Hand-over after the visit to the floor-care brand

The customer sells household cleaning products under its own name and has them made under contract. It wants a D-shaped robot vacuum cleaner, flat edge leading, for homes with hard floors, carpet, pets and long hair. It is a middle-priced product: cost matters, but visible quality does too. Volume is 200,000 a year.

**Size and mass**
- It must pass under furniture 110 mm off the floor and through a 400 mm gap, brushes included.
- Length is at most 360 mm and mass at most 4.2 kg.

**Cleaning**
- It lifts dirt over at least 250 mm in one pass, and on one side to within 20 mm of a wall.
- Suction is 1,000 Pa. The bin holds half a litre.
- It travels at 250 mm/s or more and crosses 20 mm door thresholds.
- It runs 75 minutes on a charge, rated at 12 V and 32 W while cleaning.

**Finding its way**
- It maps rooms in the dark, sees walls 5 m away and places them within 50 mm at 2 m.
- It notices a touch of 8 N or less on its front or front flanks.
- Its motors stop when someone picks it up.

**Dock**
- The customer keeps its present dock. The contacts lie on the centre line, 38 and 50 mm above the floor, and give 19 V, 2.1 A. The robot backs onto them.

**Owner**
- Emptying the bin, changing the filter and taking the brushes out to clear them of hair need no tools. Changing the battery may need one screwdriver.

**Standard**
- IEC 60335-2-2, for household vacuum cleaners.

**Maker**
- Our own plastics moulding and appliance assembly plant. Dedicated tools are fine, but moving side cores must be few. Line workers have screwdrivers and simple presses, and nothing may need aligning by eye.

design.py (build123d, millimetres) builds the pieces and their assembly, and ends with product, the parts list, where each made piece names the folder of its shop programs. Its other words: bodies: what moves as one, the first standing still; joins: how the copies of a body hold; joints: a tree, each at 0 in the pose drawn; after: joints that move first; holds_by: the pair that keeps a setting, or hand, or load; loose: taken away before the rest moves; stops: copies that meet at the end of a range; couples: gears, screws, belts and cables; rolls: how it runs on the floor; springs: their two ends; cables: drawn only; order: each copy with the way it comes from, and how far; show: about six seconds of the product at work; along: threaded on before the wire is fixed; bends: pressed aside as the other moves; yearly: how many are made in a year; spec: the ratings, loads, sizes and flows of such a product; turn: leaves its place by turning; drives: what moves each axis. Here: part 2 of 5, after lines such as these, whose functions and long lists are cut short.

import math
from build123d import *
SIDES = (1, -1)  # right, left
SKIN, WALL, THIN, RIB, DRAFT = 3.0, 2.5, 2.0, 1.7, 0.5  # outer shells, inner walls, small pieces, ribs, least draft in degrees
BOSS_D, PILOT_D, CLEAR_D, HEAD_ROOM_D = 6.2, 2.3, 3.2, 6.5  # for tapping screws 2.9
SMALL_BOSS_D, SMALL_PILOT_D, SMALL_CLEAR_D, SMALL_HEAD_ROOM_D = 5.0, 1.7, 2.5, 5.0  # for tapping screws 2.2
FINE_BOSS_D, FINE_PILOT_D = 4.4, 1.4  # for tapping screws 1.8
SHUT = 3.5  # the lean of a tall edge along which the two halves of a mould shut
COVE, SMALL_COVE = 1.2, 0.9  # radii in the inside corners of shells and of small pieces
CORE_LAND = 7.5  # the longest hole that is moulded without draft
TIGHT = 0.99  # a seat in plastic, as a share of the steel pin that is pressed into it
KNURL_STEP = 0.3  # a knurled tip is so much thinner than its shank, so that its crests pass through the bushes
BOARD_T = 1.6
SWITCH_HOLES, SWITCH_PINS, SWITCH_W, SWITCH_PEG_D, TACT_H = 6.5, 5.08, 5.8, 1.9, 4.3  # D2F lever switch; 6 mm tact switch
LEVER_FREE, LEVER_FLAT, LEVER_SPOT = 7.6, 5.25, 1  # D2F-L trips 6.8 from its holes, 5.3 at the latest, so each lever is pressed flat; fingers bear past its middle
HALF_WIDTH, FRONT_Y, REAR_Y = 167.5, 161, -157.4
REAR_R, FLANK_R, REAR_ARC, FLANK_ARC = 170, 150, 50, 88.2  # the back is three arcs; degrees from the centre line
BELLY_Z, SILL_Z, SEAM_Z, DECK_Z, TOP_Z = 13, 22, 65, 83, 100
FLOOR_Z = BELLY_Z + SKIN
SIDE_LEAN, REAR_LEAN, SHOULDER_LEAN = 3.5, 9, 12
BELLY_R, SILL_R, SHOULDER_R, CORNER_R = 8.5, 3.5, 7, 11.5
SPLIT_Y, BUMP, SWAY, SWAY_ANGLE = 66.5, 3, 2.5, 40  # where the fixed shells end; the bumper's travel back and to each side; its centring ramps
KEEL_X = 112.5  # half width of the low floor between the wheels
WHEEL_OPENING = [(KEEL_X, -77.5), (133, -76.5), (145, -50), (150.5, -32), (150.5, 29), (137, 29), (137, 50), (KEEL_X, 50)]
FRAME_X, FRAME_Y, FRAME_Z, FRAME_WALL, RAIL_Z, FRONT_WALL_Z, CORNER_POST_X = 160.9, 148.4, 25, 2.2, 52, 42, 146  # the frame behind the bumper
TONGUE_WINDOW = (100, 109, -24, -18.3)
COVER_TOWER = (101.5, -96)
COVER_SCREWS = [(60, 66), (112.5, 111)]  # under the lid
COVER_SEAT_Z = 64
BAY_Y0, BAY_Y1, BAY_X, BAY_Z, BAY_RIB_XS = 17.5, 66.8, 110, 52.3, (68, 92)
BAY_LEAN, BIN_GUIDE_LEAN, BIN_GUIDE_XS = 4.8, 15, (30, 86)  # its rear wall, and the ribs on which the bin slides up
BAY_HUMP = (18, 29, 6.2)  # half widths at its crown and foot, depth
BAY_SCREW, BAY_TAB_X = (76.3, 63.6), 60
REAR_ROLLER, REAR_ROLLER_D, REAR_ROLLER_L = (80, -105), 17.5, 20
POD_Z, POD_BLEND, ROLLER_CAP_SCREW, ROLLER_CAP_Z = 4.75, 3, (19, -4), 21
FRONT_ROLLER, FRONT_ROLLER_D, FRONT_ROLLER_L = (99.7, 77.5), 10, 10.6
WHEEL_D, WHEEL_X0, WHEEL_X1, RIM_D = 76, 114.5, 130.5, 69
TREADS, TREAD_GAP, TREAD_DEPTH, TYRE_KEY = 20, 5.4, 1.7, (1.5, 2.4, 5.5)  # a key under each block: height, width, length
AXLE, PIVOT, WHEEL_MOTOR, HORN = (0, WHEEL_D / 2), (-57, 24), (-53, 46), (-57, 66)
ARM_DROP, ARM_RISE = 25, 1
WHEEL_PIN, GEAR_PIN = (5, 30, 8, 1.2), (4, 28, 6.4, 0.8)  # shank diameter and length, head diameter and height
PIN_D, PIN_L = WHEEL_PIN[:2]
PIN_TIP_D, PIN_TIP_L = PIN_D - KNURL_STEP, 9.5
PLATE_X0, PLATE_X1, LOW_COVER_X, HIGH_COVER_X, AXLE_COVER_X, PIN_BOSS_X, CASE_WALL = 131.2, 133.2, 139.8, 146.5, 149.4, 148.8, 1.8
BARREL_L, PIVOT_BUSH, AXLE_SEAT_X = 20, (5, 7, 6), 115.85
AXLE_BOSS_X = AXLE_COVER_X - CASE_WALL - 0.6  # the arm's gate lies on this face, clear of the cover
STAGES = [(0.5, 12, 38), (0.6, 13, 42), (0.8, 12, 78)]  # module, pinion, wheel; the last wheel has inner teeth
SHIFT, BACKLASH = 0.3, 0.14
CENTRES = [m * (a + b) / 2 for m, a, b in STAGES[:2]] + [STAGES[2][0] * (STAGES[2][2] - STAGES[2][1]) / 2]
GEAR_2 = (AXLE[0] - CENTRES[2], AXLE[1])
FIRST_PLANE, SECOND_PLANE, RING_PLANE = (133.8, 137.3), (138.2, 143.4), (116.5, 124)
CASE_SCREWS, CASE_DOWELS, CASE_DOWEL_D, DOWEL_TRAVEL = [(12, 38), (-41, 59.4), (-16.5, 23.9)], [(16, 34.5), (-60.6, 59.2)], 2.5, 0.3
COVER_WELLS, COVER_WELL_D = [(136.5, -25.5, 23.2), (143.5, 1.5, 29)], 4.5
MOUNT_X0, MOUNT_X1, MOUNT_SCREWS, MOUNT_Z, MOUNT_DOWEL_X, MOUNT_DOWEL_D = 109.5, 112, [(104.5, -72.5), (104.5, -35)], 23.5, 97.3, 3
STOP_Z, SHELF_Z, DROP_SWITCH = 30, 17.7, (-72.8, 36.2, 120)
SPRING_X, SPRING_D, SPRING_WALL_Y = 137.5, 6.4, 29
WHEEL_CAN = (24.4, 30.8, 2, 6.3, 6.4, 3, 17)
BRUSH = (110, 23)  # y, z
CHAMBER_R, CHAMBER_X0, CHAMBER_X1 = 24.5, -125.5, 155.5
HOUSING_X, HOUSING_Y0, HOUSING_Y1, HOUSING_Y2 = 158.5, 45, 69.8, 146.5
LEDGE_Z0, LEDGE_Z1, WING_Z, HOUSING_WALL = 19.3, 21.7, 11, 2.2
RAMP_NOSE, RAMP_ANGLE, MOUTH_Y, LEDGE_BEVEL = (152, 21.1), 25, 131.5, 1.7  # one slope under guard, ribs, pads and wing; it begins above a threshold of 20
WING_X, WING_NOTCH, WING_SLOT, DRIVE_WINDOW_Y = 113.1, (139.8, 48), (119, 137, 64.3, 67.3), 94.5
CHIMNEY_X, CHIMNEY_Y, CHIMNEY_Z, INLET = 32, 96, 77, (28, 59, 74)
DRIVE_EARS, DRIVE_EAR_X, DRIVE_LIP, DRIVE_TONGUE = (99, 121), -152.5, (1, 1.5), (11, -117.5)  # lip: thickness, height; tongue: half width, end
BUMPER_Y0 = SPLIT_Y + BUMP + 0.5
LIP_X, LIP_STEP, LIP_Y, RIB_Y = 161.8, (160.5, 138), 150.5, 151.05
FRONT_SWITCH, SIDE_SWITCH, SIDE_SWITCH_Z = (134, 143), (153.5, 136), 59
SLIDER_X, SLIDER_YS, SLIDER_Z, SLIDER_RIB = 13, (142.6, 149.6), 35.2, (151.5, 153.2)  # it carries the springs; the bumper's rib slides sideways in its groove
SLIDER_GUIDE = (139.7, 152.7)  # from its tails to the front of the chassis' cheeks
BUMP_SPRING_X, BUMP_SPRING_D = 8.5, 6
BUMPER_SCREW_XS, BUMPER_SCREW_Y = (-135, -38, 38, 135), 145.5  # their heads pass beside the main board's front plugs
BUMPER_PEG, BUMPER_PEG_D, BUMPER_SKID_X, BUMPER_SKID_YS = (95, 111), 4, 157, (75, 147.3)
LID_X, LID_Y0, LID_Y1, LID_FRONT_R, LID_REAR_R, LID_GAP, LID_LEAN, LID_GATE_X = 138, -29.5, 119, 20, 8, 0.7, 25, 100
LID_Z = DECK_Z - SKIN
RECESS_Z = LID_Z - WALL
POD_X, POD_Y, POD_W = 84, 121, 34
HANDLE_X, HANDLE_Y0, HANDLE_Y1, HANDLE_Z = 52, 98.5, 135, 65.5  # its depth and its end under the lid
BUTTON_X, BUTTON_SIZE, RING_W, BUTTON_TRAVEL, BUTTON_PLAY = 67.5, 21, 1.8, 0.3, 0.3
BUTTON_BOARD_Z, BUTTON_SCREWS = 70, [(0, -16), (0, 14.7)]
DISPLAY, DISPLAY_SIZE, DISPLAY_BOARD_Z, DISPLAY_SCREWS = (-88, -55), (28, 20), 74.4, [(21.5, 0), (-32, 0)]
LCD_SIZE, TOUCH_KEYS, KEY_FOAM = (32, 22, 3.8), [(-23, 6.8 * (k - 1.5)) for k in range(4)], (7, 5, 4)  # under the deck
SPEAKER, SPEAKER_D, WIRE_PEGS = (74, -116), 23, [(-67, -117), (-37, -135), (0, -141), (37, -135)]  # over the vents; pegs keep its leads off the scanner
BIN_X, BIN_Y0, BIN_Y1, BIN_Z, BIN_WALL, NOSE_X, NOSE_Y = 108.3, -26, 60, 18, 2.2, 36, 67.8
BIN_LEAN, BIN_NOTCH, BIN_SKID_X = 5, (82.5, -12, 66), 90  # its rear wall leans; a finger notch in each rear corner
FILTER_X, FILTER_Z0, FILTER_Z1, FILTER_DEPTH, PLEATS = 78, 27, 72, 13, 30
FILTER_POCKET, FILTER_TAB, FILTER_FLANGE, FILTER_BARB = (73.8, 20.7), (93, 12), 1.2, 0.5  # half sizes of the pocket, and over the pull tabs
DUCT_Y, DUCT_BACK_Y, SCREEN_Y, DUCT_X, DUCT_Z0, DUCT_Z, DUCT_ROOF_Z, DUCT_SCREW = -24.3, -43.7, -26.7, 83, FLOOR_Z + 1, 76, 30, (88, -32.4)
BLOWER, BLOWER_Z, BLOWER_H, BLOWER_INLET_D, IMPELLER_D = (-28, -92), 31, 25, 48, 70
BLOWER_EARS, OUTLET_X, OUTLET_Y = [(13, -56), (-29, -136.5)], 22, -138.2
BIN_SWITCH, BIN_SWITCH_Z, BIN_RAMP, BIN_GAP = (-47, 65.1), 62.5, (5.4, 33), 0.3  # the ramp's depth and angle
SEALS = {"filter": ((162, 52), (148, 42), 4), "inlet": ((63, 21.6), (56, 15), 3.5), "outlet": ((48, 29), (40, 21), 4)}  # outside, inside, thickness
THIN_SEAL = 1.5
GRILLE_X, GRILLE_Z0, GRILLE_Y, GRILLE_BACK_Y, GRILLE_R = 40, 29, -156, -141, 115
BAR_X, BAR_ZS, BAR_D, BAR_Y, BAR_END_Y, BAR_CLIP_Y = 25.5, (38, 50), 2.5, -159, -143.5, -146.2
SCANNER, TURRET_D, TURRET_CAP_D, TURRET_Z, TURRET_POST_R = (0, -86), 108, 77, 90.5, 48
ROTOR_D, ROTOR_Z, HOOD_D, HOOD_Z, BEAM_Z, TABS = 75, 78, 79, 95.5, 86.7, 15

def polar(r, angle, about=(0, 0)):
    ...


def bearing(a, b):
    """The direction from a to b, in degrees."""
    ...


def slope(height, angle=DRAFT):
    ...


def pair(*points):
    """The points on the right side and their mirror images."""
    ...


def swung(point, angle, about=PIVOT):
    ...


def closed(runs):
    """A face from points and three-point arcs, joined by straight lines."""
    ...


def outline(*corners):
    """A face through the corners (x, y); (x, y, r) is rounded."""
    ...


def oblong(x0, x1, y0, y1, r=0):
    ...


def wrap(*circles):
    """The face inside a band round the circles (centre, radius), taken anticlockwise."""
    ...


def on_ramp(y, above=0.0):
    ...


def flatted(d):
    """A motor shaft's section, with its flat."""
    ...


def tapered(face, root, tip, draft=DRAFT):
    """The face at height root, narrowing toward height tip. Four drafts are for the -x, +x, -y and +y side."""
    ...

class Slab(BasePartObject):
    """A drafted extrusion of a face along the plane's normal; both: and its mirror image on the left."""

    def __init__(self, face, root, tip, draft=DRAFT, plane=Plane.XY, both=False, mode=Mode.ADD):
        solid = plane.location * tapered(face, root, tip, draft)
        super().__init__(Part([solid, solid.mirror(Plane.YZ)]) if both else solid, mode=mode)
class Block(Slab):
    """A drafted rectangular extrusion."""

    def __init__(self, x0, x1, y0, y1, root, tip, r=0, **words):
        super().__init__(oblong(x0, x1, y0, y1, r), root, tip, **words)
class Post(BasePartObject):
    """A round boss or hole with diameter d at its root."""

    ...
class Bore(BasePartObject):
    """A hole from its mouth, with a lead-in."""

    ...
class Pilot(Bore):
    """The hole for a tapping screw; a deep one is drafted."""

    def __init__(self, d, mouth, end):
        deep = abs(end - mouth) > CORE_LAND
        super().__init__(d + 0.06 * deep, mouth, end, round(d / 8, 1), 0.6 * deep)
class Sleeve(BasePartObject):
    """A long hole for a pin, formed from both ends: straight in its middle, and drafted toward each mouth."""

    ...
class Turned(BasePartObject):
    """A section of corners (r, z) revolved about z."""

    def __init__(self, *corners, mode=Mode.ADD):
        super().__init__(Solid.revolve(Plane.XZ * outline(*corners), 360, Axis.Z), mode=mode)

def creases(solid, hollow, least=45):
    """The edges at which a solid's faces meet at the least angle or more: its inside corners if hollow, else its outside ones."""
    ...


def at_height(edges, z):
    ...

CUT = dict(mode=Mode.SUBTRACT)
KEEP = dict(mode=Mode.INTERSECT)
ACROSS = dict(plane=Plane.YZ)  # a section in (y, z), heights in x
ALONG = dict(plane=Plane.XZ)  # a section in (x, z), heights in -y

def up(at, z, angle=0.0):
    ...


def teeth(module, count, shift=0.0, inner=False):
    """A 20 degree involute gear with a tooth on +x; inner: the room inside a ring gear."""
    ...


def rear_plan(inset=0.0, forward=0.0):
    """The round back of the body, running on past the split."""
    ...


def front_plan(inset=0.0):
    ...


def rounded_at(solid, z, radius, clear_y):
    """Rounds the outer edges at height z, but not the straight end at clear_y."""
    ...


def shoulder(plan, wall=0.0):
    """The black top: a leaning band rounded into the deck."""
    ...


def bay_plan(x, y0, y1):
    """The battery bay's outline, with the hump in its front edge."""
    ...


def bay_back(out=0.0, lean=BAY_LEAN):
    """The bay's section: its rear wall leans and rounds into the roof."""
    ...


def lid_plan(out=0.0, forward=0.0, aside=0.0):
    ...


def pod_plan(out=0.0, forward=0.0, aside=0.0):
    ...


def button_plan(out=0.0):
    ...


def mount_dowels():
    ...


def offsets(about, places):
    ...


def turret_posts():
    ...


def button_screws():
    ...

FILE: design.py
def make_top_cover():
    with BuildPart() as cover:
        add(shoulder(rear_plan))
        Slab(rear_plan(SKIN + 0.25), SEAM_Z, SEAM_Z - 2.5, draft=REAR_LEAN)
        with BuildPart(mode=Mode.PRIVATE) as room:
            add(shoulder(rear_plan, SKIN))
            Block(-180, 180, -180, 120, SEAM_Z - 3, SEAM_Z - 0.5, draft=0)
            Slab(rear_plan(SKIN + 1.9), SEAM_Z - 3, DECK_Z, **KEEP)
        add(room.part, **CUT)
        Block(-GRILLE_X - 8, GRILLE_X + 8, REAR_Y - 2, GRILLE_BACK_Y, SEAM_Z - 4, SEAM_Z, **CUT)
        Block(-180, 180, SPLIT_Y - 4, 130, SEAM_Z - 4, SEAM_Z, **CUT)
        Slab(lid_plan(LID_GAP + THIN), LID_Z, RECESS_Z, draft=0)
        Block(-180, 180, SPLIT_Y - slope(DECK_Z + 1 - SEAM_Z), 130, DECK_Z + 1, SEAM_Z - 1, **CUT)
        Slab(lid_plan(), RECESS_Z, LID_Z, draft=0)
        Slab(lid_plan(LID_GAP + slope(1.5, LID_LEAN)), DECK_Z + 1, LID_Z, draft=LID_LEAN, **CUT)

        # Bin opening: its front edge holds the bin against the filter's seal
        x, y0, y1, nose = BIN_X + 0.7, BIN_Y0 - FILTER_FLANGE - BIN_GAP, BIN_Y1 + 0.05, NOSE_X + 0.7
        Slab(outline((-x, y0, 2), (x, y0, 2), (x, y1, 4), (nose, y1), (nose, NOSE_Y + 0.7, 2), (-nose, NOSE_Y + 0.7, 2), (-nose, y1), (-x, y1, 4)), RECESS_Z - 1, DECK_Z, draft=0, **CUT)

        # Carrying recess between the two buttons; it reaches under the lid, so that fingertips lift the bin
        Slab(pod_plan(), RECESS_Z, DECK_Z, draft=1)
        chamfer(cover.faces(Select.LAST).sort_by(Axis.Z)[-1].edges(), 0.9)
        Block(-HANDLE_X - 2.3, HANDLE_X + 2.3, HANDLE_Y0 - 2.3, HANDLE_Y1 + 2.3, RECESS_Z, HANDLE_Z - 2.3, r=6.3, draft=1)
        Block(-HANDLE_X, HANDLE_X, HANDLE_Y0, HANDLE_Y1, DECK_Z + 1, HANDLE_Z, r=4, draft=1, **CUT)
        Slab(Pos(BUTTON_X, POD_Y) * button_plan(RING_W + 0.12), RECESS_Z, DECK_Z + 1, both=True, **CUT)
        x = BUTTON_X - BUTTON_SIZE / 2 - RING_W
        Block(x - 0.8, x + 1, POD_Y - 2, POD_Y + 2, RECESS_Z, RECESS_Z + 2, both=True, **CUT)  # room for the ring's gate
        with Locations(*pair(BUMPER_PEG)):
            Post(BUMPER_PEG_D, RECESS_Z, RECESS_Z - 3, draft=0)

        # Screw wells and bosses
        with Locations(*pair(*COVER_SCREWS)):
            Post(10.3, RECESS_Z, COVER_SEAT_Z)
            Post(HEAD_ROOM_D + 0.3, LID_Z + 1, COVER_SEAT_Z + 2.3, **CUT)
            Bore(CLEAR_D, COVER_SEAT_Z, LID_Z)
        with Locations(*pair(COVER_TOWER)):
            Post(BOSS_D, LID_Z, SEAM_Z - 3)
            Pilot(PILOT_D, SEAM_Z - 3, LID_Z - 1)
        with Locations(*button_screws()):
            Slab(wrap(((-0.5, 0), 2.2), ((0.5, 0), 2.2)), RECESS_Z, BUTTON_BOARD_Z + BOARD_T)
            Pilot(SMALL_PILOT_D, BUTTON_BOARD_Z + BOARD_T, RECESS_Z - 0.4)
        with Locations(*offsets(DISPLAY, DISPLAY_SCREWS)):
            Post(SMALL_BOSS_D, LID_Z, DISPLAY_BOARD_Z + BOARD_T)
            Pilot(SMALL_PILOT_D, DISPLAY_BOARD_Z + BOARD_T, DECK_Z - 1.5)

        # Scanner, display and speaker
        with Locations(SCANNER):
            Bore(HOOD_D + 4, LID_Z - 1, DECK_Z + 1)
        with Locations(*turret_posts()):
            Bore(SMALL_CLEAR_D, LID_Z - 1, DECK_Z + 1)
        with Locations(DISPLAY):
            w, h = DISPLAY_SIZE[0] / 2, DISPLAY_SIZE[1] / 2
            Block(-w - 0.1, w + 0.1, -h - 0.1, h + 0.1, DECK_Z + 1, DECK_Z - 1, r=1.6, draft=0, **CUT)
            Block(1.5 - w, w - 1.5, 1.5 - h, h - 1.5, DECK_Z, LID_Z - 1, r=1, draft=0, **CUT)
            # A pad under the touch keys squeezes their foam contacts
            x, y = TOUCH_KEYS[-1]
            Block(x - 4.2, x + 4.2, -y - 3.2, y + 3.2, LID_Z, DISPLAY_BOARD_Z + BOARD_T + 0.72 * KEY_FOAM[2], r=1, draft=10)
        with Locations(SPEAKER):
            Post(SPEAKER_D + 3, LID_Z, LID_Z - 3, draft=0)
            Bore(SPEAKER_D + 0.1, LID_Z - 3, LID_Z, 0.3)
        with Locations(*WIRE_PEGS):
            Post(3, LID_Z, LID_Z - 6)
    return cover.part


def bumper_shelf(x):
    """The shelf that takes one of the cap's screws, with draft below for its slide."""
    y = BUMPER_SCREW_Y - 4
    return Plane.YZ.location * tapered(outline((y, SEAM_Z), (y, SEAM_Z - WALL), (BUMPER_SCREW_Y + 3, SEAM_Z - WALL), (FRONT_Y - 1.5, SEAM_Z - WALL - 0.2), (FRONT_Y - 1.5, SEAM_Z)), x - 5, x + 5, 0)


def make_bumper():
    with BuildPart() as bumper:
        add(rounded_at(tapered(front_plan(), SEAM_Z, SILL_Z, SIDE_LEAN), SILL_Z, SILL_R, 42))
        add(rounded_at(tapered(front_plan(SKIN - slope(1, SIDE_LEAN)), SEAM_Z + 1, SILL_Z + WALL, SIDE_LEAN), SILL_Z + WALL, 0.5, 42), **CUT)
        Block(-180, 180, 0, BUMPER_Y0 + slope(SEAM_Z), 0, SEAM_Z + 1, **CUT)
        x, step = LIP_STEP
        Slab(outline((-LIP_X, 60), (LIP_X, 60), (LIP_X, step), (x, step), (x, LIP_Y, 2), (-x, LIP_Y, 2), (-x, step), (-LIP_X, step)), SILL_Z - 1, SILL_Z + 4, draft=0, **CUT)
        # The rib that presses a front switch is also the stop beside it
        x = FRONT_SWITCH[0]
        Block(x - 1.1, x + 1.1, RIB_Y, FRONT_Y - 4, SILL_Z + WALL, FRONT_WALL_Z + SWITCH_W, both=True)
        Block(-SLIDER_X - SWAY - 1, SLIDER_X + SWAY + 1, *SLIDER_RIB, SILL_Z + WALL, SLIDER_Z - 2.2)
        add([bumper_shelf(x) for x in BUMPER_SCREW_XS])
        with Locations(*[(x, BUMPER_SCREW_Y) for x in BUMPER_SCREW_XS]):
            Bore(CLEAR_D, SEAM_Z - 4, SEAM_Z)
    return bumper.part


def make_bumper_cap():
    x, y = BUMPER_PEG
    edge, tab_z = LID_Y1 + LID_GAP + BUMP, RECESS_Z - 2.7
    with BuildPart() as cap:
        add(shoulder(front_plan))
        with BuildPart(mode=Mode.PRIVATE) as room:
            add(shoulder(front_plan, SKIN))
            # Four skids carry the bumper on the frame's rails
            for skid in BUMPER_SKID_YS:
                Block(BUMPER_SKID_X, HALF_WIDTH, skid - 1, skid + 1, DECK_Z, SEAM_Z + 0.15, both=True, **CUT)
        add(room.part, **CUT)
        # A finger in each flank works the side switch
        u, v = SIDE_SWITCH[0] + LEVER_FLAT + SWAY, SIDE_SWITCH[1] - LEVER_SPOT + slope(SWAY, SWAY_ANGLE)
        with BuildPart(mode=Mode.PRIVATE) as fingers:
            Block(u - 0.2, HALF_WIDTH, v - 1.2, v + 1.2, DECK_Z - 2, SEAM_Z, both=True)
            add(shoulder(front_plan, SKIN / 2), **KEEP)
            Block(u, u + 2.5, v - 1, v + 1, SEAM_Z, SIDE_SWITCH_Z + 1, both=True)
        add(fingers.part)
        Block(-180, 180, 0, BUMPER_Y0 + slope(DECK_Z + 1 - SEAM_Z), DECK_Z + 1, SEAM_Z - 1, **CUT)
        Slab(lid_plan(LID_GAP, BUMP, SWAY), LID_Z - 1, DECK_Z + 1, draft=0, **CUT)
        Slab(pod_plan(LID_GAP, BUMP, SWAY), LID_Z - 1, DECK_Z + 1, draft=0, **CUT)
        # Tabs under the top cover: the pegs in their greased V-shaped windows centre the bumper and stop it in front and at the sides
        Block(x - 7.2, x + 7.2, edge, edge + 2.3, LID_Z, tab_z, draft=(DRAFT, DRAFT, 0, DRAFT), both=True)
        Block(x - 7, x + 7, y - 5.5, edge + 1, tab_z, tab_z + 2.4, r=0.5, draft=0, both=True)
        rise = slope(SWAY, SWAY_ANGLE)
        window = wrap(*[((x + dx, y + dy), BUMPER_PEG_D / 2) for dx, dy in ((0, 0), (SWAY, rise), (SWAY, BUMP + 1), (-SWAY, BUMP + 1), (-SWAY, rise))])
        Slab(window, tab_z - 1, RECESS_Z, draft=0, both=True, **CUT)
        with Locations(*[(x, BUMPER_SCREW_Y) for x in BUMPER_SCREW_XS]):
            Post(BOSS_D, LID_Z, SEAM_Z)
            Pilot(PILOT_D, SEAM_Z, LID_Z - 1)
    return cap.part


def make_bumper_slider():
    """It keeps the springs straight while the bumper moves sideways in its groove."""
    (y0, y1), z0, roof = SLIDER_YS, FRAME_Z + WALL + 0.2, SLIDER_Z - 1.5
    with BuildPart() as slider:
        Block(-SLIDER_X, SLIDER_X, SLIDER_GUIDE[0], SLIDER_RIB[1] + 1.8, SLIDER_Z, z0, r=0.5)
        Block(-BUMP_SPRING_X - BUMP_SPRING_D / 2 - 0.3, BUMP_SPRING_X + BUMP_SPRING_D / 2 + 0.3, SLIDER_GUIDE[0] - 1, y0, z0 - 1, SLIDER_Z + 1, r=0.5, **CUT)
        Block(-SLIDER_X - 1, SLIDER_X + 1, SLIDER_RIB[0] - 0.15, SLIDER_RIB[1] + 0.15, z0 - 1, roof, **CUT)
        fillet(at_height(creases(slider.part, True), roof), 0.7)
        for x, half in ((0, 3.2), *((s * BUMP_SPRING_X, BUMP_SPRING_D / 2 + 0.3) for s in SIDES)):
            with BuildPart(mode=Mode.PRIVATE) as pocket:
                Block(x - half, x + half, y0 - 2, y1 + 0.05, z0 - 1, roof + 0.1)
                fillet([e for e in pocket.edges() if e.center().Z > z0], 0.5)
            add(pocket.part, **CUT)
    return slider.part


def make_battery_cover():
    top = FLOOR_Z
    with BuildPart() as cover:
        Slab(bay_plan(KEEL_X - 0.2, BAY_Y0 + 0.4, BAY_Y1 - 0.3), BELLY_Z, top, draft=0)
        # Two tabs hook over the floor
        Block(BAY_TAB_X - 3.5, BAY_TAB_X + 3.5, BAY_Y0 + 0.4, BAY_Y0 + 2.8, top, top + 0.4, draft=0, both=True)
        Block(BAY_TAB_X - 3.5, BAY_TAB_X + 3.5, BAY_Y0 - 2, BAY_Y0 + 2.8, top + 0.4, top + 2.2, draft=0, both=True)
        with Locations(*pair(BAY_SCREW)):
            Slab(outline((-5.3, -5.3, 5), (5.3, -5.3, 5), (5.3, 2.9), (-5.3, 2.9)), top, top + 2, draft=0)
            Slab(outline((-3.7, -3.7, 3.6), (3.7, -3.7, 3.6), (3.7, 5), (-3.7, 5)), BELLY_Z - 1, top + 0.2, draft=0, **CUT)
            Bore(CLEAR_D, BELLY_Z, top + 3)
    return cover.part

def make_roller_cap():
    x, y = ROLLER_CAP_SCREW
    with BuildPart() as cap:
        Slab(wrap(((-x, y), 3.2), ((0, -3), 8), ((x, y), 3.2), ((0, 3), 11)), ROLLER_CAP_Z, ROLLER_CAP_Z + THIN, draft=0)
        Block(REAR_ROLLER_L / 2 + 0.8, 12.9, -1.45, 1.45, ROLLER_CAP_Z, REAR_ROLLER_D / 2 + 1.5, both=True)
        with Locations(*pair((x, y))):
            Bore(SMALL_CLEAR_D, ROLLER_CAP_Z - 1, ROLLER_CAP_Z + 3)
    return cap.part


def roller(d, length, pin, cored):
    with BuildPart() as body:
        r, end, bore = d / 2, d * 0.33, pin / 2 + 0.1
        mouth = bore + slope(length / 2, 0.6)
        with BuildSketch(Plane.XZ):
            add(closed([[(mouth, -length / 2)], [(end, -length / 2), (r, 0), (end, length / 2)], [(mouth, length / 2)], [(bore, 0)]]))
        revolve(axis=Axis.Z)
        for s in SIDES if cored else ():
            Turned((bore + 1.1, s * length), (bore + 1.3, s), (end - 1.1, s), (end - 0.9, s * length), **CUT)
    return body.part


def make_rear_roller():
    return roller(REAR_ROLLER_D, REAR_ROLLER_L, 3, True)


def make_front_roller():
    return roller(FRONT_ROLLER_D, FRONT_ROLLER_L, 2, False)


def make_button_ring():
    with BuildPart() as ring:
        Slab(button_plan(RING_W), RECESS_Z, DECK_Z)
        Slab(button_plan(0.3), RECESS_Z, DECK_Z + 1, **CUT)
    return ring.part


def make_button():
    """It lies on its switch, with play under the ring so that it never holds the switch down."""
    stem_z, flange_z = BUTTON_BOARD_Z + BOARD_T + TACT_H, RECESS_Z - BUTTON_PLAY
    with BuildPart() as button:
        Slab(button_plan(), flange_z, DECK_Z)
        fillet(button.edges().group_by(Axis.Z)[-1], 0.6)
        Slab(button_plan(1.1), flange_z, flange_z - 1.2, draft=0)
        Slab(button_plan(-1.5), RECESS_Z - 2, DECK_Z - 1.8, **CUT)
        fillet(at_height(button.edges(), DECK_Z - 1.8), SMALL_COVE)
        Post(3.2, DECK_Z - 1.8, stem_z)
    return button.part


def make_display_window():
    with BuildPart() as window:
        with BuildSketch():
            RectangleRounded(*DISPLAY_SIZE, 1.5)
        extrude(amount=1)
    return window.part


def make_turret():
    r, seat = TURRET_D / 2, TURRET_CAP_D / 2
    with BuildPart() as turret:
        with PolarLocations(TURRET_POST_R, 4, 45):
            Post(4.8, TOP_Z - 2, DECK_Z)
        Turned((r - 1, TURRET_Z + 1.5), (r, TOP_Z), (r - 10, TOP_Z), (r - 9, TOP_Z - 1.5), **CUT)
        Turned((r, TURRET_Z), (r - 0.1, TURRET_Z + 2, 1), (r - 9, TOP_Z, 3), (seat + 0.15, TOP_Z), (seat + 0.1, TOP_Z - 1.8), (seat - 3, TOP_Z - 1.8),
               (seat - 3, TOP_Z - 3.2), (r - 9.3, TOP_Z - 2.8, 1), (r - 2.2, TURRET_Z + 1), (r - 2.1, TURRET_Z))
        with PolarLocations(TURRET_POST_R, 4, 45):
            Pilot(SMALL_PILOT_D, DECK_Z, TURRET_Z + 2.5)
    return turret.part


def make_turret_cap():
    with BuildPart() as cap:
        Turned((0, 0), (TURRET_CAP_D / 2, 0), (TURRET_CAP_D / 2 - 0.1, 1.8, 0.6), (0, 1.8))
    return cap.part


# ---------------------------------------------------------------- air path

def bin_ramp(y, z, angle):
    """The section that bevels a lower front edge, from (y, z) upward at the angle from upright."""
    return outline((y - slope(2, angle), z - 2), (y + 12, z - 2), (y + 12, z + 12 / slope(1, angle)))


def bin_rear(z):
    return BIN_Y0 + slope(LID_Z - z, BIN_LEAN)


def bin_body(wall=0.0):
    """It straddles the battery bay, and its leg tapers, so that it tilts out when it is lifted by the front.

    A ramp presses its switch as it goes in, and a bevel rides over the inlet's seal.
    """
    top, step_z, (depth, angle), (x, y, z) = LID_Z + bool(wall), BAY_Z + WALL + BIN_GAP, BIN_RAMP, BIN_NOTCH
    with BuildPart() as body:
        Block(wall - BIN_X, BIN_X - wall, BIN_Y0 - 6, BIN_Y1 - wall, top, BIN_Z + wall, r=4 - wall)
        Slab(outline(*[(bin_rear(h) + wall, h) for h in (0, TOP_Z)], (BIN_Y0 - 9, TOP_Z), (BIN_Y0 - 9, 0)), -120, 120, draft=0, **ACROSS, **CUT)
        Block(x - wall, BIN_X + 9, BIN_Y0 - 9, y + wall, BIN_Z - 1, z + wall, r=2 + wall, both=True, **CUT)
        Slab(bin_ramp(BIN_Y1 - depth - wall / math.cos(math.radians(angle)), step_z, angle), -120, 120, draft=0, **ACROSS, **CUT)
        Block(wall - NOSE_X, NOSE_X - wall, BIN_Y1 - 12, NOSE_Y - wall, top, BAY_Z, r=3.5 - wall)
        Slab(bay_back(WALL + BIN_GAP + wall, BIN_GUIDE_LEAN), -120, 120, draft=0, **ACROSS, **CUT)
        # Its corners are rounded with half the wall inside; outside, the foot and flanks with one wall more, while the faces that seal stay whole
        corners = [e for e in creases(body.part, False) if e.center().Z < top - 0.1]
        if wall:
            fillet(corners, wall / 2)
        else:
            fillet([e for e in corners if abs(e.center().X) > x + 1 or e.center().Z < BIN_Z + 0.1], 1.5 * BIN_WALL)
            Slab(bin_ramp(NOSE_Y - 1.4, step_z, 45), -120, 120, draft=0, **ACROSS, **CUT)
            # Two skids lead the cover's edge onto the filter's flange
            Block(BIN_SKID_X - 0.8, BIN_SKID_X + 0.8, BIN_Y0 - FILTER_FLANGE, BIN_Y0 + 2, LID_Z, z + 2, draft=(DRAFT, DRAFT, BIN_LEAN, 0), both=True)
    return body.part


def filter_window(reach=3):
    return Plane.XZ.location * tapered(oblong(-FILTER_X, FILTER_X, FILTER_Z0, FILTER_Z1, 3), -bin_rear(FILTER_Z0) - 3, -BIN_Y0 + reach, 0)


def bin_inlet(reach=3):
    return Plane.XZ.location * tapered(oblong(-INLET[0], *INLET, 4), 4 - NOSE_Y, -NOSE_Y - reach, 0)


def make_bin():
    with BuildPart() as body:
        add(bin_body())
        add([bin_body(BIN_WALL), filter_window(), bin_inlet()], **CUT)
    return body.part


def make_lid():
    with BuildPart() as lid:
        Slab(lid_plan(), DECK_Z - 0.5, LID_Z, draft=LID_LEAN)
        Slab(lid_plan(), DECK_Z - 0.5, DECK_Z, draft=45)
        # An upright pad on the front edge takes the gate
        Block(LID_GATE_X - 6, LID_GATE_X + 6, LID_Y1 - 3, LID_Y1, DECK_Z - 0.5, LID_Z)
        Slab(pod_plan(LID_GAP), DECK_Z + 1, LID_Z - 1, draft=1, **CUT)
        # A rib locates the bin for welding
        for inset, mode in ((BIN_WALL + 0.15, Mode.ADD), (BIN_WALL + 1.55, Mode.SUBTRACT)):
            Block(inset - BIN_X, BIN_X - inset, bin_rear(LID_Z - 2.5) + inset, BIN_Y1 - inset, LID_Z, LID_Z - 2.5, r=4.5 - inset, draft=0, mode=mode)
    return lid.part


def make_filter_frame():
    """A spring arm at each end clicks behind the bin's wall; the duct's seal covers the windows under them. A tab over each finger notch pulls it out."""
    (x, y), h, arm, root = FILTER_POCKET, (FILTER_Z1 - FILTER_Z0) / 2, FILTER_X - 0.2, FILTER_DEPTH - 1.6
    barb = [(arm, BIN_WALL - 0.1), (FILTER_X + FILTER_BARB, BIN_WALL + 0.6), (FILTER_X + FILTER_BARB, BIN_WALL + 1), (arm, BIN_WALL + 3)]
    with BuildPart() as frame:
        Block(-FILTER_X - 3.5, FILTER_X + 3.5, -h - 3.5, h + 3.5, 0, -FILTER_FLANGE, r=3, draft=30)
        Block(-FILTER_TAB[0], FILTER_TAB[0], -FILTER_TAB[1], FILTER_TAB[1], 0, -FILTER_FLANGE, r=6, draft=30)
        Block(FILTER_TAB[0] - 2.5, FILTER_TAB[0] - 0.5, -7, 7, 0, 2, r=0.9, draft=2, both=True)
        Block(-x - 1.6, x + 1.6, -y - 1.6, y + 1.6, 0, FILTER_DEPTH, r=1.6)
        Block(x + 1.2, FILTER_X + 1, -4.7, 4.7, -2, FILTER_DEPTH + 1, draft=(DRAFT, 0, SHUT, SHUT), both=True, **CUT)
        with BuildPart(mode=Mode.PRIVATE) as arms:
            Slab(outline((arm - 1.1, 0.5), (arm, 0.5), *barb, (arm - 0.1, FILTER_DEPTH, 0.8), (x + 1, FILTER_DEPTH), (x + 1, root), (arm - 1.2, root)), -4, 4, draft=0, both=True, **ALONG)
            Block(-FILTER_TAB[0], FILTER_TAB[0], -3.2, 3.2, FILTER_DEPTH + 1, 0, draft=SHUT, **KEEP)
        add(arms.part)
        Block(-x, x, -y, y, FILTER_DEPTH + 1, 0.3, **CUT)
        with GridLocations(36.5, 1, 4, 1):
            Block(-17.25, 17.25, 3 - h, h - 3, -2, 1, r=1.5, draft=0, **CUT)
    return frame.part


def make_filter_pleats():
    """Glued in all round."""
    x, h = (half - 0.15 for half in FILTER_POCKET)
    folds = [(-x + k * x / PLEATS, 0.3 + (FILTER_DEPTH - 2.5) * (k % 2 == 0)) for k in range(2 * PLEATS + 1)]
    with BuildPart() as pleats:
        with BuildSketch(Plane.XZ):
            Polygon(*folds, *[(u, v + 1.8) for u, v in folds[::-1]], align=None)
        extrude(amount=h, both=True)
    return pleats.part


def duct_face(z):
    return DUCT_Y - slope(z - DUCT_Z0, BIN_LEAN)


def duct_body(wall=0.0):
    """A tall box behind the filter and a low channel to the blower's eye, both closed by the chassis floor and a seal."""
    low, r = DUCT_Z0 - bool(wall), BLOWER_INLET_D / 2 + 3 - wall
    with BuildPart() as body:
        Block(wall - DUCT_X, DUCT_X - wall, DUCT_BACK_Y + wall, DUCT_Y + 6, low, DUCT_Z - wall, r=4 - wall)
        Slab(outline(*[(duct_face(z) - wall, z) for z in (0, TOP_Z)], (0, TOP_Z), (0, 0)), -90, 90, draft=0, **ACROSS, **CUT)
        back = DUCT_BACK_Y + 1.09 * wall
        Slab(outline((back - 1, 50), (back + 10.4, DUCT_Z + 1), (back - 9, DUCT_Z + 1), (back - 9, 50)), -90, 90, draft=0, **ACROSS, **CUT)
        x, y = BLOWER
        Slab(closed([[(x - r, y), (x, y - r), (x + r, y)], [(x + r, DUCT_BACK_Y + 7)], [(x - r, DUCT_BACK_Y + 7)]]), low, DUCT_ROOF_Z - wall)
    return body.part


def make_fan_duct():
    x0, x1, _, y1 = TONGUE_WINDOW
    with BuildPart() as duct:
        add(duct_body())
        Block(DUCT_X - 1.9, x1 - 0.5, SCREEN_Y - 2.9, SCREEN_Y - 0.2, DUCT_Z0, DUCT_Z - 8, both=True)
        with Locations(*pair(DUCT_SCREW)):
            Post(13.6, DUCT_Z0, 22)
            Post(BOSS_D, 22, 29)
        add(duct_body(WALL), **CUT)
        with Locations(*pair(DUCT_SCREW)):
            Post(10.8, FLOOR_Z - 1, 20, **CUT)
            Pilot(PILOT_D, 20, 29)
        Block(2 - FILTER_X, FILTER_X - 2, DUCT_Y - 9, DUCT_Y + 1, FLOOR_Z - 1, FILTER_Z1 - 2, **CUT)
        with Locations(BLOWER):
            Bore(BLOWER_INLET_D, DUCT_ROOF_Z - 3, DUCT_ROOF_Z + 1)
        # Two tongues show in the chassis floor
        Block(x0 + 0.5, x1 - 0.7, SCREEN_Y - 1, y1 - 0.3, FLOOR_Z, BIN_Z, draft=0, both=True)
        Block(x0 + 0.5, x1 - 0.7, y1 - 3.5, y1 - 0.3, FLOOR_Z, BELLY_Z + 0.3, draft=0, both=True)
    return duct.part


def seal(outer, inner, thickness):
    with BuildPart() as foam:
        with BuildSketch():
            RectangleRounded(*outer, 2)
            RectangleRounded(*inner, 2, **CUT)
        extrude(amount=thickness)
    return foam.part


def make_filter_seal():
    return seal(*SEALS["filter"])


def make_inlet_seal():
    return seal(*SEALS["inlet"])


def make_outlet_seal():
    return seal(*SEALS["outlet"])


def make_blower_seal():
    with BuildPart() as foam:
        with BuildSketch():
            Circle(BLOWER_INLET_D / 2 + 3.5)
            Circle(BLOWER_INLET_D / 2, **CUT)
        extrude(amount=THIN_SEAL)
    return foam.part


def floor_seal_corners():
    """A strip that follows the duct's rim, from one side of the filter to the other."""
    def edge(x, out):
        (cx, cy), r, y = BLOWER, BLOWER_INLET_D / 2 + 3 + out, DUCT_BACK_Y - out
        return [(-x, DUCT_Y, 1), (-x, y, 2), (cx - r, y, 2), (cx - r, cy - r, r - 1), (cx + r, cy - r, r - 1), (cx + r, y, 2), (x, y, 2), (x, DUCT_Y, 1)]

    return edge(DUCT_X - 0.4, 1) + edge(FILTER_X - 1.8, -4)[::-1]


def make_floor_seal():
    with BuildPart() as foam:
        Slab(outline(*floor_seal_corners()), 0, THIN_SEAL, draft=0)
    return foam.part


def make_grille():
    z0, z1, back, r = GRILLE_Z0, SEAM_Z, -GRILLE_BACK_Y, GRILLE_R
    mouth = (THIN - OUTLET_X, OUTLET_X - THIN, BLOWER_Z + THIN, BLOWER_Z + BLOWER_H - THIN)
    with BuildPart() as grille:
        Block(0.1 - GRILLE_X, GRILLE_X - 0.1, z0, z1, back, back + 20, r=1.5, **ALONG)
        with Locations((0, GRILLE_Y + r)):
            Post(2 * r, 0, TOP_Z, draft=0, **KEEP)
        with BuildPart(mode=Mode.PRIVATE) as pockets:
            Block(*mouth, back - 1, back + 20, r=1, **ALONG)
            Block(*mouth[:2], mouth[3] + THIN, z1 - THIN, back - 1, back + 20, r=1, **ALONG)
            Block(OUTLET_X, GRILLE_X - THIN, z0 + THIN, z1 - THIN, back - 1, back + 20, r=1, both=True, **ALONG)
            with Locations((0, GRILLE_Y + r)):
                Post(2 * (r - THIN), 0, TOP_Z, draft=0, **KEEP)
        add(pockets.part, **CUT)
        Block(GRILLE_X - 1, GRILLE_X + 3.5, z0 + 5, z1 - 2, back, back + 2, draft=0, both=True, **ALONG)
        with Locations(*[(0, 0, mouth[2] + 2.1 + 4.2 * k) for k in range(5)]):
            Block(mouth[0] + 1, mouth[1] - 1, -1.4, 1.4, back + 3, back + 20, r=0.6, draft=0, **ALONG, **CUT)
            Block(BAR_X + 5.5, GRILLE_X - 3.5, -1.4, 1.4, back + 3, back + 20, r=0.6, draft=0, both=True, **ALONG, **CUT)
        with Locations(*[(s * BAR_X, 0, z) for s in SIDES for z in BAR_ZS]):
            Post(7.8, back + 11, -BAR_CLIP_Y, draft=1, **ALONG)
            Sleeve(BAR_D * TIGHT, -BAR_CLIP_Y, back + 13.2, land=3, **ALONG)
    return grille.part


def bar_turn():
    """The charging bar's large radius, the angle that each half of it spans, and the y at which its legs start to bend."""
    r = REAR_Y + REAR_R - BAR_Y - BAR_D / 2
    angle = math.degrees(math.asin((BAR_X - BAR_D) / (r - BAR_D)))
    return r, angle, polar(r - BAR_D, angle - 90, (0, REAR_Y + REAR_R))[1]


def make_charging_bar():
    r, angle, y = bar_turn()
    with BuildPart() as bar:
        with BuildLine():
            leg = Line((BAR_X, BAR_END_Y), (BAR_X, y))
            corner = JernArc(leg @ 1, leg % 1, BAR_D, angle - 90)
            bow = JernArc(corner @ 1, corner % 1, r, -2 * angle)
            corner = JernArc(bow @ 1, bow % 1, BAR_D, angle - 90)
            Line(corner @ 1, (-BAR_X, BAR_END_Y))
        with BuildSketch(Plane(leg @ 0, z_dir=leg % 0)):
            Circle(BAR_D / 2)
        sweep()
    return bar.part


# ---------------------------------------------------------------- wheel modules: drawn for the right side, the left is its mirror image

def gear_1_centre():
    span = math.dist(WHEEL_MOTOR, GEAR_2)
    angle = math.degrees(math.acos((CENTRES[0] ** 2 + span ** 2 - CENTRES[1] ** 2) / (2 * CENTRES[0] * span)))
    return polar(CENTRES[0], bearing(WHEEL_MOTOR, GEAR_2) - angle, WHEEL_MOTOR)


GEAR_1 = gear_1_centre()
WHEEL_MOTOR_ANGLE = bearing(WHEEL_MOTOR, GEAR_1) + 90


def motor_holes(at, can, angle):
    return [polar(can[6] / 2, angle + half, at) for half in (0, 180)]


def case_plan(wall=0.0):
    """The gear case's steps, each with its height: low round the motor, high round the second gear, and a barrel round the axle."""
    return [(wrap((WHEEL_MOTOR, 13.8 - wall), (GEAR_1, 12.6 - wall), (GEAR_2, 15.6 - wall)), LOW_COVER_X - wall), (wrap((GEAR_1, 7.2 - wall), (GEAR_2, 15.6 - wall)), HIGH_COVER_X - 0.7 - wall),
            (wrap((GEAR_2, 10.5 - wall), (AXLE, 9.4 - wall)), HIGH_COVER_X - wall), (wrap(((AXLE[0] - 4, AXLE[1]), 9.9 - wall), (AXLE, 10 - wall)), AXLE_COVER_X - wall)]


def arm_tail(top):
    """A tail behind the pivot: it lies on the mount's shelf with the wheel in, and reaches the height top with the wheel out."""
    y = PIVOT[0] - 12.5
    return outline((PIVOT[0], PIVOT[1] - 4), (PIVOT[0], PIVOT[1] + 3), swung((y + 3, top), ARM_DROP), swung((y + 0.5, top), ARM_DROP), swung((y, SHELF_Z), -ARM_RISE), swung((y + 3, SHELF_Z), -ARM_RISE))


def make_right_arm():
    barrel_x, (y, z) = PLATE_X1 - BARREL_L, HORN
    with BuildPart() as arm:
        with BuildSketch(Plane.XY.offset(PLATE_X0)):
            add([*(face for face, _ in case_plan()), wrap((PIVOT, 6), (GEAR_1, 9), (WHEEL_MOTOR, 9)), outline((y - 2, z - 14), (y + 14, z - 14), (y + 4, z + 3, 2), (y - 2, z + 3))])
            with Locations(*CASE_SCREWS, *CASE_DOWELS):
                Circle(3.2)
        extrude(amount=PLATE_X1 - PLATE_X0)
        with Locations(WHEEL_MOTOR):
            Turned((WHEEL_CAN[0] / 2 + 0.1, PLATE_X0), (13.8, PLATE_X0), (13.6, WHEEL_X0), (WHEEL_CAN[0] / 2 + 0.3, WHEEL_X0))
        # A disc inside the wheel's rim keeps dust out of the ring gear
        with BuildSketch(Plane.XY.offset(PLATE_X0)):
            with Locations(AXLE):
                Circle(RIM_D / 2 - 1.9)
                Circle(5.5, **CUT)
            with Locations(GEAR_2):
                Circle(7, **CUT)
            with Locations(*CASE_SCREWS):
                Circle(2.6, **CUT)
        extrude(amount=-1.6)
        # Pivot barrel, with a bush in each end, and a web from the plate to the motor's sleeve; the barrel's tail is the stop, and a finger on it works the drop switch
        Block(PIVOT[0] + 12, PIVOT[0] + 13.8, PIVOT[1] + 3, WHEEL_MOTOR[1] - 10.5, PLATE_X0, WHEEL_X0 + 0.5)
        with Locations(PIVOT):
            Post(11, PLATE_X0, barrel_x)
        Slab(arm_tail(STOP_Z + 0.1), PLATE_X0, barrel_x + 0.5)
        u, v = DROP_SWITCH[0] + LEVER_SPOT, DROP_SWITCH[1] - LEVER_FLAT
        Slab(outline(*[swung(at, ARM_DROP) for at in ((u + 0.1, v - 1.5), (u + 0.1, v), (u + 1.1, v), (u + 4.5, v - 1.3), (u + 2, v - 6))]), PLATE_X0, DROP_SWITCH[2] + 0.6)
        with Locations(PIVOT):
            Bore(PIN_D + 0.7, barrel_x, PLATE_X1, draft=0.6)
            for mouth, way in ((barrel_x, 1), (PLATE_X1, -1)):
                Bore(PIVOT_BUSH[1] * TIGHT, mouth, mouth + way * PIVOT_BUSH[2], 0.3)
        with Locations(polar(9, 194, PIVOT)):
            Post(4, PLATE_X0 + 1, barrel_x, **CUT)
        # The axle's seat grips its shank, and behind a step its knurled tip
        with Locations(AXLE):
            Post(10, PLATE_X1, AXLE_BOSS_X)
            shank, tip, step = PIN_D * TIGHT / 2, PIN_TIP_D * TIGHT / 2, AXLE_SEAT_X + PIN_L - PIN_TIP_L + 0.5
            Turned((0, PLATE_X0), (shank + 0.3, PLATE_X0), (shank, PLATE_X0 + 0.3), (shank, step - KNURL_STEP), (tip, step), (tip, step + CORE_LAND),
                   (tip + slope(AXLE_BOSS_X - step - CORE_LAND, 1), AXLE_BOSS_X), (0, AXLE_BOSS_X), **CUT)
        # A boss is the first gear's thrust face, and leaves room for the gate on its web; a half collar is the second gear's
        with Locations(GEAR_1):
            Post(5, PLATE_X1, FIRST_PLANE[0] - 0.15, draft=0)
            Bore(2.1, FIRST_PLANE[0] - 0.15, PLATE_X0, 0.2)
        with Locations(GEAR_2):
            Slab(closed([[polar(8.6, a) for a in (-90, 0, 90)], [polar(6.7, a) for a in (90, 0, -90)]]), PLATE_X1, SECOND_PLANE[0] - 0.15, draft=1)
        # Spring peg with a lip
        Block(y - 2, y + 2, z - 2, z + 2, PLATE_X1, SPRING_X + 4, draft=(0, DRAFT, SHUT, SHUT))
        Block(y - 3.5, y - 1, z - 1.4, z + 1.4, SPRING_X + 2, SPRING_X + 4, draft=0)
        for places, d in (([GEAR_2], 12.5), ([WHEEL_MOTOR], WHEEL_CAN[4] + 0.1),
                          (motor_holes(WHEEL_MOTOR, WHEEL_CAN, WHEEL_MOTOR_ANGLE), CLEAR_D), (CASE_SCREWS, SMALL_CLEAR_D)):
            with Locations(*places):
                Bore(d, PLATE_X1, PLATE_X0, 0.2)
        # The front dowel's hole is round; the rear one's is long toward it, and takes up the scatter of their distance
        with Locations(CASE_DOWELS[0]):
            Bore(CASE_DOWEL_D + 0.02, PLATE_X1, PLATE_X0 - 2, 0.3)
        with Locations(up(CASE_DOWELS[1], 0, bearing(*CASE_DOWELS))):
            slot = lambda r: wrap(((-DOWEL_TRAVEL, 0), r), ((DOWEL_TRAVEL, 0), r))
            Slab(slot(CASE_DOWEL_D / 2 + 0.01), PLATE_X1, PLATE_X0 - 2, draft=0, **CUT)
            Slab(slot(CASE_DOWEL_D / 2 + 0.31), PLATE_X1, PLATE_X1 - 0.3, draft=45, **CUT)
    return arm.part


def make_left_arm():
    return mirror(make_right_arm(), Plane.XY)


def gear_cover():
    """Two dowels locate it on the arm, and with it the second gear's pin."""
    (y, z), gear_roof = AXLE, case_plan()[1][1]
    with BuildPart() as cover:
        for face, top in case_plan():
            Slab(face, PLATE_X1, top)
        with Locations(*CASE_SCREWS):
            Post(5.4, PLATE_X1, LOW_COVER_X + 1)
        # A rib in front of the axle's barrel, and two that meet behind it
        Block(y + 7, y + 18.5, z - 4.6, z - 2.4, PLATE_X1, AXLE_COVER_X - 0.5)
        Block(y - 12.5, y - 10.5, z - 13.5, z - 7, PLATE_X1, AXLE_COVER_X - 0.5)
        Slab(outline((y - 12, z - 13.4), (y - 1, z - 9.5), (y - 1.6, z - 7.8), (y - 12, z - 11.4)), PLATE_X1, HIGH_COVER_X - 1)
        with Locations(*CASE_DOWELS):
            Post(4.4, PLATE_X1, PLATE_X1 + WALL)
            Turned((0, PLATE_X1), (0, PLATE_X0), (CASE_DOWEL_D / 2 - 0.3, PLATE_X0), (CASE_DOWEL_D / 2 - 0.02, PLATE_X0 + 0.4), (CASE_DOWEL_D / 2 - 0.02, PLATE_X1))
        with Locations(GEAR_2):
            Post(9, HIGH_COVER_X - 2, PIN_BOSS_X)
        for face, top in case_plan(CASE_WALL):
            room = tapered(face, PLATE_X1, top)
            add(room.fillet(SMALL_COVE, at_height(room.edges(), top)), **CUT)
        with Locations(GEAR_2):
            Post(8, HIGH_COVER_X - CASE_WALL, SECOND_PLANE[1] + 0.2, draft=0)
            Bore(GEAR_PIN[0] * TIGHT, PIN_BOSS_X, SECOND_PLANE[1], 0.3)
        with Locations(GEAR_1):
            Post(4.6, gear_roof, PIN_BOSS_X)
            Bore(2.1, gear_roof - CASE_WALL, PIN_BOSS_X - 1.3, 0.3)
        with Locations(*CASE_SCREWS):
            Pilot(SMALL_PILOT_D, PLATE_X1, LOW_COVER_X - 0.3)
    return cover.part


def cover_wells(reach=2):
    """Two wells under the right cover only."""
    return [Solid.make_cone(COVER_WELL_D / 2, COVER_WELL_D / 2 + slope(reach, 2), reach, Plane((y, z, x), x_dir=(1, 0, 0), z_dir=(0, -1, 0))) for x, y, z in COVER_WELLS]


def make_right_gear_cover():
    with BuildPart() as cover:
        add(gear_cover())
        add(cover_wells(), **CUT)
    return cover.part


def make_left_gear_cover():
    return mirror(gear_cover(), Plane.XY)


UPRIGHT = Plane((0, 0, 0), x_dir=(0, 0, 1), z_dir=(0, 1, 0))  # the product's plan, seen from a piece that is drawn in (y, z)


def foot_slot(x, y):
    """A screw slot that is open toward -x, so that it needs no slide."""
    return closed([[(x - 6, y - 1.7)], [(x, y - 1.6), (x + 1.6, y), (x, y + 1.6)], [(x - 6, y + 1.7)]])


def mount_feet():
    with BuildPart() as feet:
        for x, y in mount_dowels():
            Block(y - 4.5, y + 4.5, MOUNT_Z - 0.05, MOUNT_Z + WALL + 0.06, MOUNT_X0, x - 3.2)
    return feet.part


def mount_holes(reach=1):
    """Each foot has a screw and a dowel: the rear dowel's hole is round, the front one's long."""
    (rear, (x, y)), r = mount_dowels(), MOUNT_DOWEL_D / 2 + 0.02
    faces = [*(Pos(*at) * Face(Wire.make_circle(CLEAR_D / 2 + 0.1)) for at in MOUNT_SCREWS), Pos(*rear) * Face(Wire.make_circle(r)), wrap(((x, y - 0.3), r), ((x, y + 0.3), r))]
    return [UPRIGHT.location * tapered(face, MOUNT_Z - reach, MOUNT_Z + WALL + 1, 0) for face in faces]


def make_right_arm_mount():
    rear, y = WHEEL_OPENING[1][1] + 0.5, PIVOT[0]
    with BuildPart() as mount:
        Slab(outline((rear - 2, FLOOR_Z), (MOUNT_SCREWS[1][1] + 4.5, FLOOR_Z), (MOUNT_SCREWS[1][1] + 4.5, STOP_Z - 2, 2), (y + 5, STOP_Z - 0.5), (y - 9, STOP_Z - 0.5),
                     (y - 10, DROP_SWITCH[1] + 2.5), (rear - 2, DROP_SWITCH[1] + 2.5)) - oblong(rear - 3, rear, 0, SILL_Z + 4), MOUNT_X0, MOUNT_X1, draft=0)
        # Shelf and roof stop the arm's tail
        Slab(outline((rear, FLOOR_Z), (y - 7, FLOOR_Z), (y - 7, SHELF_Z + 0.05), (rear + 2.2, SHELF_Z + 0.05), (rear + 2.2, SILL_Z + 2), (rear, SILL_Z + 2)), MOUNT_X1, WHEEL_X1)
        Block(rear - 1.5, y - 10, STOP_Z - 0.05, STOP_Z + WALL, MOUNT_X1, DROP_SWITCH[2])
        Block(rear - 1.5, y - 10.5, DROP_SWITCH[1] - 1.4, DROP_SWITCH[1] + 1.4, MOUNT_X1, DROP_SWITCH[2])
        # Peg and boss for the drop switch; a web under the boss backs the roof
        with Locations(DROP_SWITCH[:2]):
            with Locations((-SWITCH_HOLES / 2, 0)):
                Post(SWITCH_PEG_D, DROP_SWITCH[2], DROP_SWITCH[2] + 3, draft=0)
            with Locations((SWITCH_HOLES / 2, 0)):
                Post(FINE_BOSS_D + 0.2, MOUNT_X1, DROP_SWITCH[2])
                Block(-2.1, 2.1, STOP_Z + 1 - DROP_SWITCH[1], 0, MOUNT_X1, DROP_SWITCH[2])
                Pilot(FINE_PILOT_D, DROP_SWITCH[2], DROP_SWITCH[2] - 5)
        add(mount_feet())
        add(mount_holes(), **CUT)
        with Locations(PIVOT):
            Post(10.5, MOUNT_X0, PLATE_X1 - PIN_L - 1)
            Post(9, MOUNT_X1, PLATE_X1 - BARREL_L - 0.2, draft=0)
            Bore(PIN_TIP_D * TIGHT, PLATE_X1 - BARREL_L - 0.2, PLATE_X1 - PIN_L - 2, 0.4)
    return mount.part


def make_left_arm_mount():
    return mirror(make_right_arm_mount(), Plane.XY)


def make_motor_pinion():
    module, count, _ = STAGES[0]
    with BuildPart() as pinion:
        with BuildSketch(Plane.XY.offset(FIRST_PLANE[0] - 0.2)):
            add(teeth(module, count, SHIFT))
            add(flatted(WHEEL_CAN[2] - 0.04), **CUT)
        extrude(amount=FIRST_PLANE[1] - FIRST_PLANE[0] + 0.4)
    return pinion.part


def make_first_gear():
    with BuildPart() as gear:
        Slab(teeth(STAGES[0][0], STAGES[0][2], -SHIFT), *FIRST_PLANE, draft=0)
        Slab(teeth(*STAGES[1][:2], SHIFT), FIRST_PLANE[1], SECOND_PLANE[1] + 0.4, draft=0)
        Sleeve(2.15, FIRST_PLANE[0], SECOND_PLANE[1] + 0.4, 0.2)
    return gear.part


def make_second_gear():
    x0, x1 = SECOND_PLANE
    with BuildPart() as gear:
        Slab(teeth(STAGES[1][0], STAGES[1][2], -SHIFT), x0, x1, draft=0)
        Turned((6, x1 + 1), (6.1, x0 + 2.2), (9.4, x0 + 2.2), (9.5, x1 + 1), **CUT)
        Post(12.2, x0, RING_PLANE[1] + 0.8, draft=1)
        Slab(teeth(*STAGES[2][:2], SHIFT), RING_PLANE[1] + 0.8, RING_PLANE[0] + 0.5, draft=0)
        Sleeve(4.15, RING_PLANE[0] + 0.5, x1)
    return gear.part


def tyre_keys():
    """Two staggered rows on the rim lock the tyre both round it and across it."""
    r, middle, (height, width, length) = RIM_D / 2, (WHEEL_X0 + WHEEL_X1) / 2, TYRE_KEY
    with BuildPart() as keys:
        for side, start in ((-1, 180 / TREADS), (1, 0)):
            with PolarLocations(0, TREADS, start):
                Block(r - 0.6, r + height, -width / 2, width / 2, middle, middle + side * length, draft=1)
    return keys.part


def make_wheel():
    r, middle = RIM_D / 2, (WHEEL_X0 + WHEEL_X1) / 2
    with BuildPart() as wheel:
        Turned((0, WHEEL_X0), (r - 0.1, WHEEL_X0), (r, middle), (r - 0.1, WHEEL_X1), (r - 1.4, WHEEL_X1), (r - 1.5, RING_PLANE[1]), (0, RING_PLANE[1]))
        add(tyre_keys())
        Slab(teeth(STAGES[2][0], STAGES[2][2], SHIFT, inner=True), RING_PLANE[0], RING_PLANE[1], draft=0, **CUT)
        Post(10, RING_PLANE[0], PLATE_X0 - 0.2)
        Post(12.4, RING_PLANE[0], RING_PLANE[0] + 1.4, draft=0)
        with PolarLocations(0, 6):
            Block(4, 17, -0.7, 0.7, RING_PLANE[0], RING_PLANE[0] + 3, r=0.6, draft=0)
        fillet([e for e in at_height(wheel.edges(), RING_PLANE[0]) if math.hypot(e.center().X, e.center().Y) < 18], 0.7)
        Bore(WHEEL_PIN[2] + 0.5, WHEEL_X0, AXLE_SEAT_X)
        Sleeve(PIN_D + 0.2, AXLE_SEAT_X, PLATE_X0 - 0.2)
    return wheel.part

def make_tyre():
    """Two rows of blocks, staggered by half a pitch."""
    middle, r = (WHEEL_X0 + WHEEL_X1) / 2, WHEEL_D / 2
    with BuildPart() as tyre:
        Turned((RIM_D / 2 - 0.1, WHEEL_X0), (r - 0.25, WHEEL_X0, 1), (r, middle), (r - 0.25, WHEEL_X1, 1), (RIM_D / 2 - 0.1, WHEEL_X1), (RIM_D / 2, middle))
        add(tyre_keys(), **CUT)
        for side, start in ((WHEEL_X0 - 1, 0), (WHEEL_X1 + 1, 180 / TREADS)):
            with PolarLocations(0, TREADS, start):
                Block(r - TREAD_DEPTH, r + 2, -TREAD_GAP / 2, TREAD_GAP / 2, side, middle, draft=2, **CUT)
    return tyre.part


def pin_shank(d, length, tip_l=0):
    """A pin's corners (r, z) from under its head to its end; the last tip_l of it are stepped down."""
    tip = (d - KNURL_STEP) / 2 if tip_l else d / 2
    step = [(d / 2, tip_l + KNURL_STEP - length), (tip, tip_l - length)] if tip_l else []
    return [(d / 2, 0), *step, (tip, 0.5 - length), (tip - 0.4, -length), (0, -length)]


def headed_pin(d, length, head_d, head_h, tip_l=0):
    with BuildPart() as pin:
        Turned((0, head_h), (head_d / 2, head_h, 0.4), (head_d / 2, 0), *pin_shank(d, length, tip_l))
    return pin.part


def make_wheel_pin():
    """Axle and pivot alike; its tip is stepped down and knurled."""
    return headed_pin(*WHEEL_PIN, PIN_TIP_L)


def make_gear_pin():
    """The second gear's axle; it is knurled under its head."""
    return headed_pin(*GEAR_PIN)


# ---------------------------------------------------------------- brush housing and guard

def arch(r, foot):
    """The brush chamber's section."""
    y, z = BRUSH
    flare = slope(z - foot, 1)
    return closed([[(y + r + flare, foot)], [(y + r, z), (y, z + r), (y - r, z)], [(y - r - flare, foot)]])


def inset(face, by):
    return Face(face.outer_wire().offset_2d(-by, kind=Kind.INTERSECTION)) if by else face


def wing_section():
    top = LEDGE_Z1 + 12
    return outline((HOUSING_Y0 - 4, top), (HOUSING_Y0 + 3.5, WING_Z, 3), (74, WING_Z, 4), (82, 8, 6), (95, 7.5, 4), (*on_ramp(BRUSH[0] - 1.5), 20), on_ramp(160), (160, top))


def wing_plan():
    """The corners of the right wing, with its notch for the lip in front of the wheel."""
    return [(WING_X, HOUSING_Y1), (WING_X, WING_NOTCH[1]), WING_NOTCH, (WING_NOTCH[0], HOUSING_Y0), (HOUSING_X, HOUSING_Y0, 17)]


def troughs():
    """The room in the wings beside the battery; the left one runs on round the brush drive."""
    x, y1 = HOUSING_X, HOUSING_Y1
    left = outline(*[(-u, *rest) for u, *rest in wing_plan()[::-1]], (CHAMBER_X0, y1), (CHAMBER_X0, MOUTH_Y - 0.3), (-x, MOUTH_Y - 0.3))
    right = outline(*wing_plan(), (x, y1))
    with BuildPart() as room:
        for plan in (left, right):
            Slab(inset(plan, HOUSING_WALL), LEDGE_Z1, 0)
        Slab(inset(wing_section(), HOUSING_WALL), -170, 170, draft=0, **ACROSS, **KEEP)
        with Locations(*[(DRIVE_EAR_X, ear) for ear in DRIVE_EARS]):
            Post(BOSS_D, 0, LEDGE_Z1, **CUT)
    return room.part


def chamber(wall=0.0):
    """The chamber and the chimney that rises from it to the bin: wall 0 gives the room, HOUSING_WALL the outside."""
    foot = LEDGE_Z1 if wall else LEDGE_Z0 - 0.5
    lean, x, y0, y1, top = slope(LEDGE_Z1 - foot), CHIMNEY_X - HOUSING_WALL + wall, HOUSING_Y1 + HOUSING_WALL - wall, CHIMNEY_Y - HOUSING_WALL + wall, CHIMNEY_Z - HOUSING_WALL + wall
    with BuildPart() as body:
        Slab(arch(CHAMBER_R + wall, foot), -170, 170, draft=0, **ACROSS)
        Block(CHAMBER_X0 - wall - lean, CHAMBER_X1 + wall + lean, 0, 200, foot, TOP_Z, **KEEP)
        with BuildPart(mode=Mode.PRIVATE) as chimney:
            Slab(outline((y0, foot), (y1, foot), (y1 - slope(top - foot), top, 14 + wall), (y0 + slope(top - foot), top)), -50, 50, draft=0, **ACROSS)
            Block(-x, x, 0, 200, foot, TOP_Z, **KEEP)
        add(chimney.part)
        if not wall:
            fillet([e for e in creases(body.part, False) if e.center().Z > foot + 0.1], COVE)
    return body.part


def spout(reach=3):
    return Plane.XZ.location * tapered(oblong(-INLET[0], *INLET, 4), -HOUSING_Y1 - 4, reach - HOUSING_Y1, 0)


def hump_plan():
    """The corners of the edge that follows the battery bay's hump, from the left."""
    crown, foot, depth = BAY_HUMP
    return [(1 - foot, HOUSING_Y1, 10), (1 - crown, HOUSING_Y1 - depth, 10), (crown - 1, HOUSING_Y1 - depth, 10), (foot - 1, HOUSING_Y1, 10)]
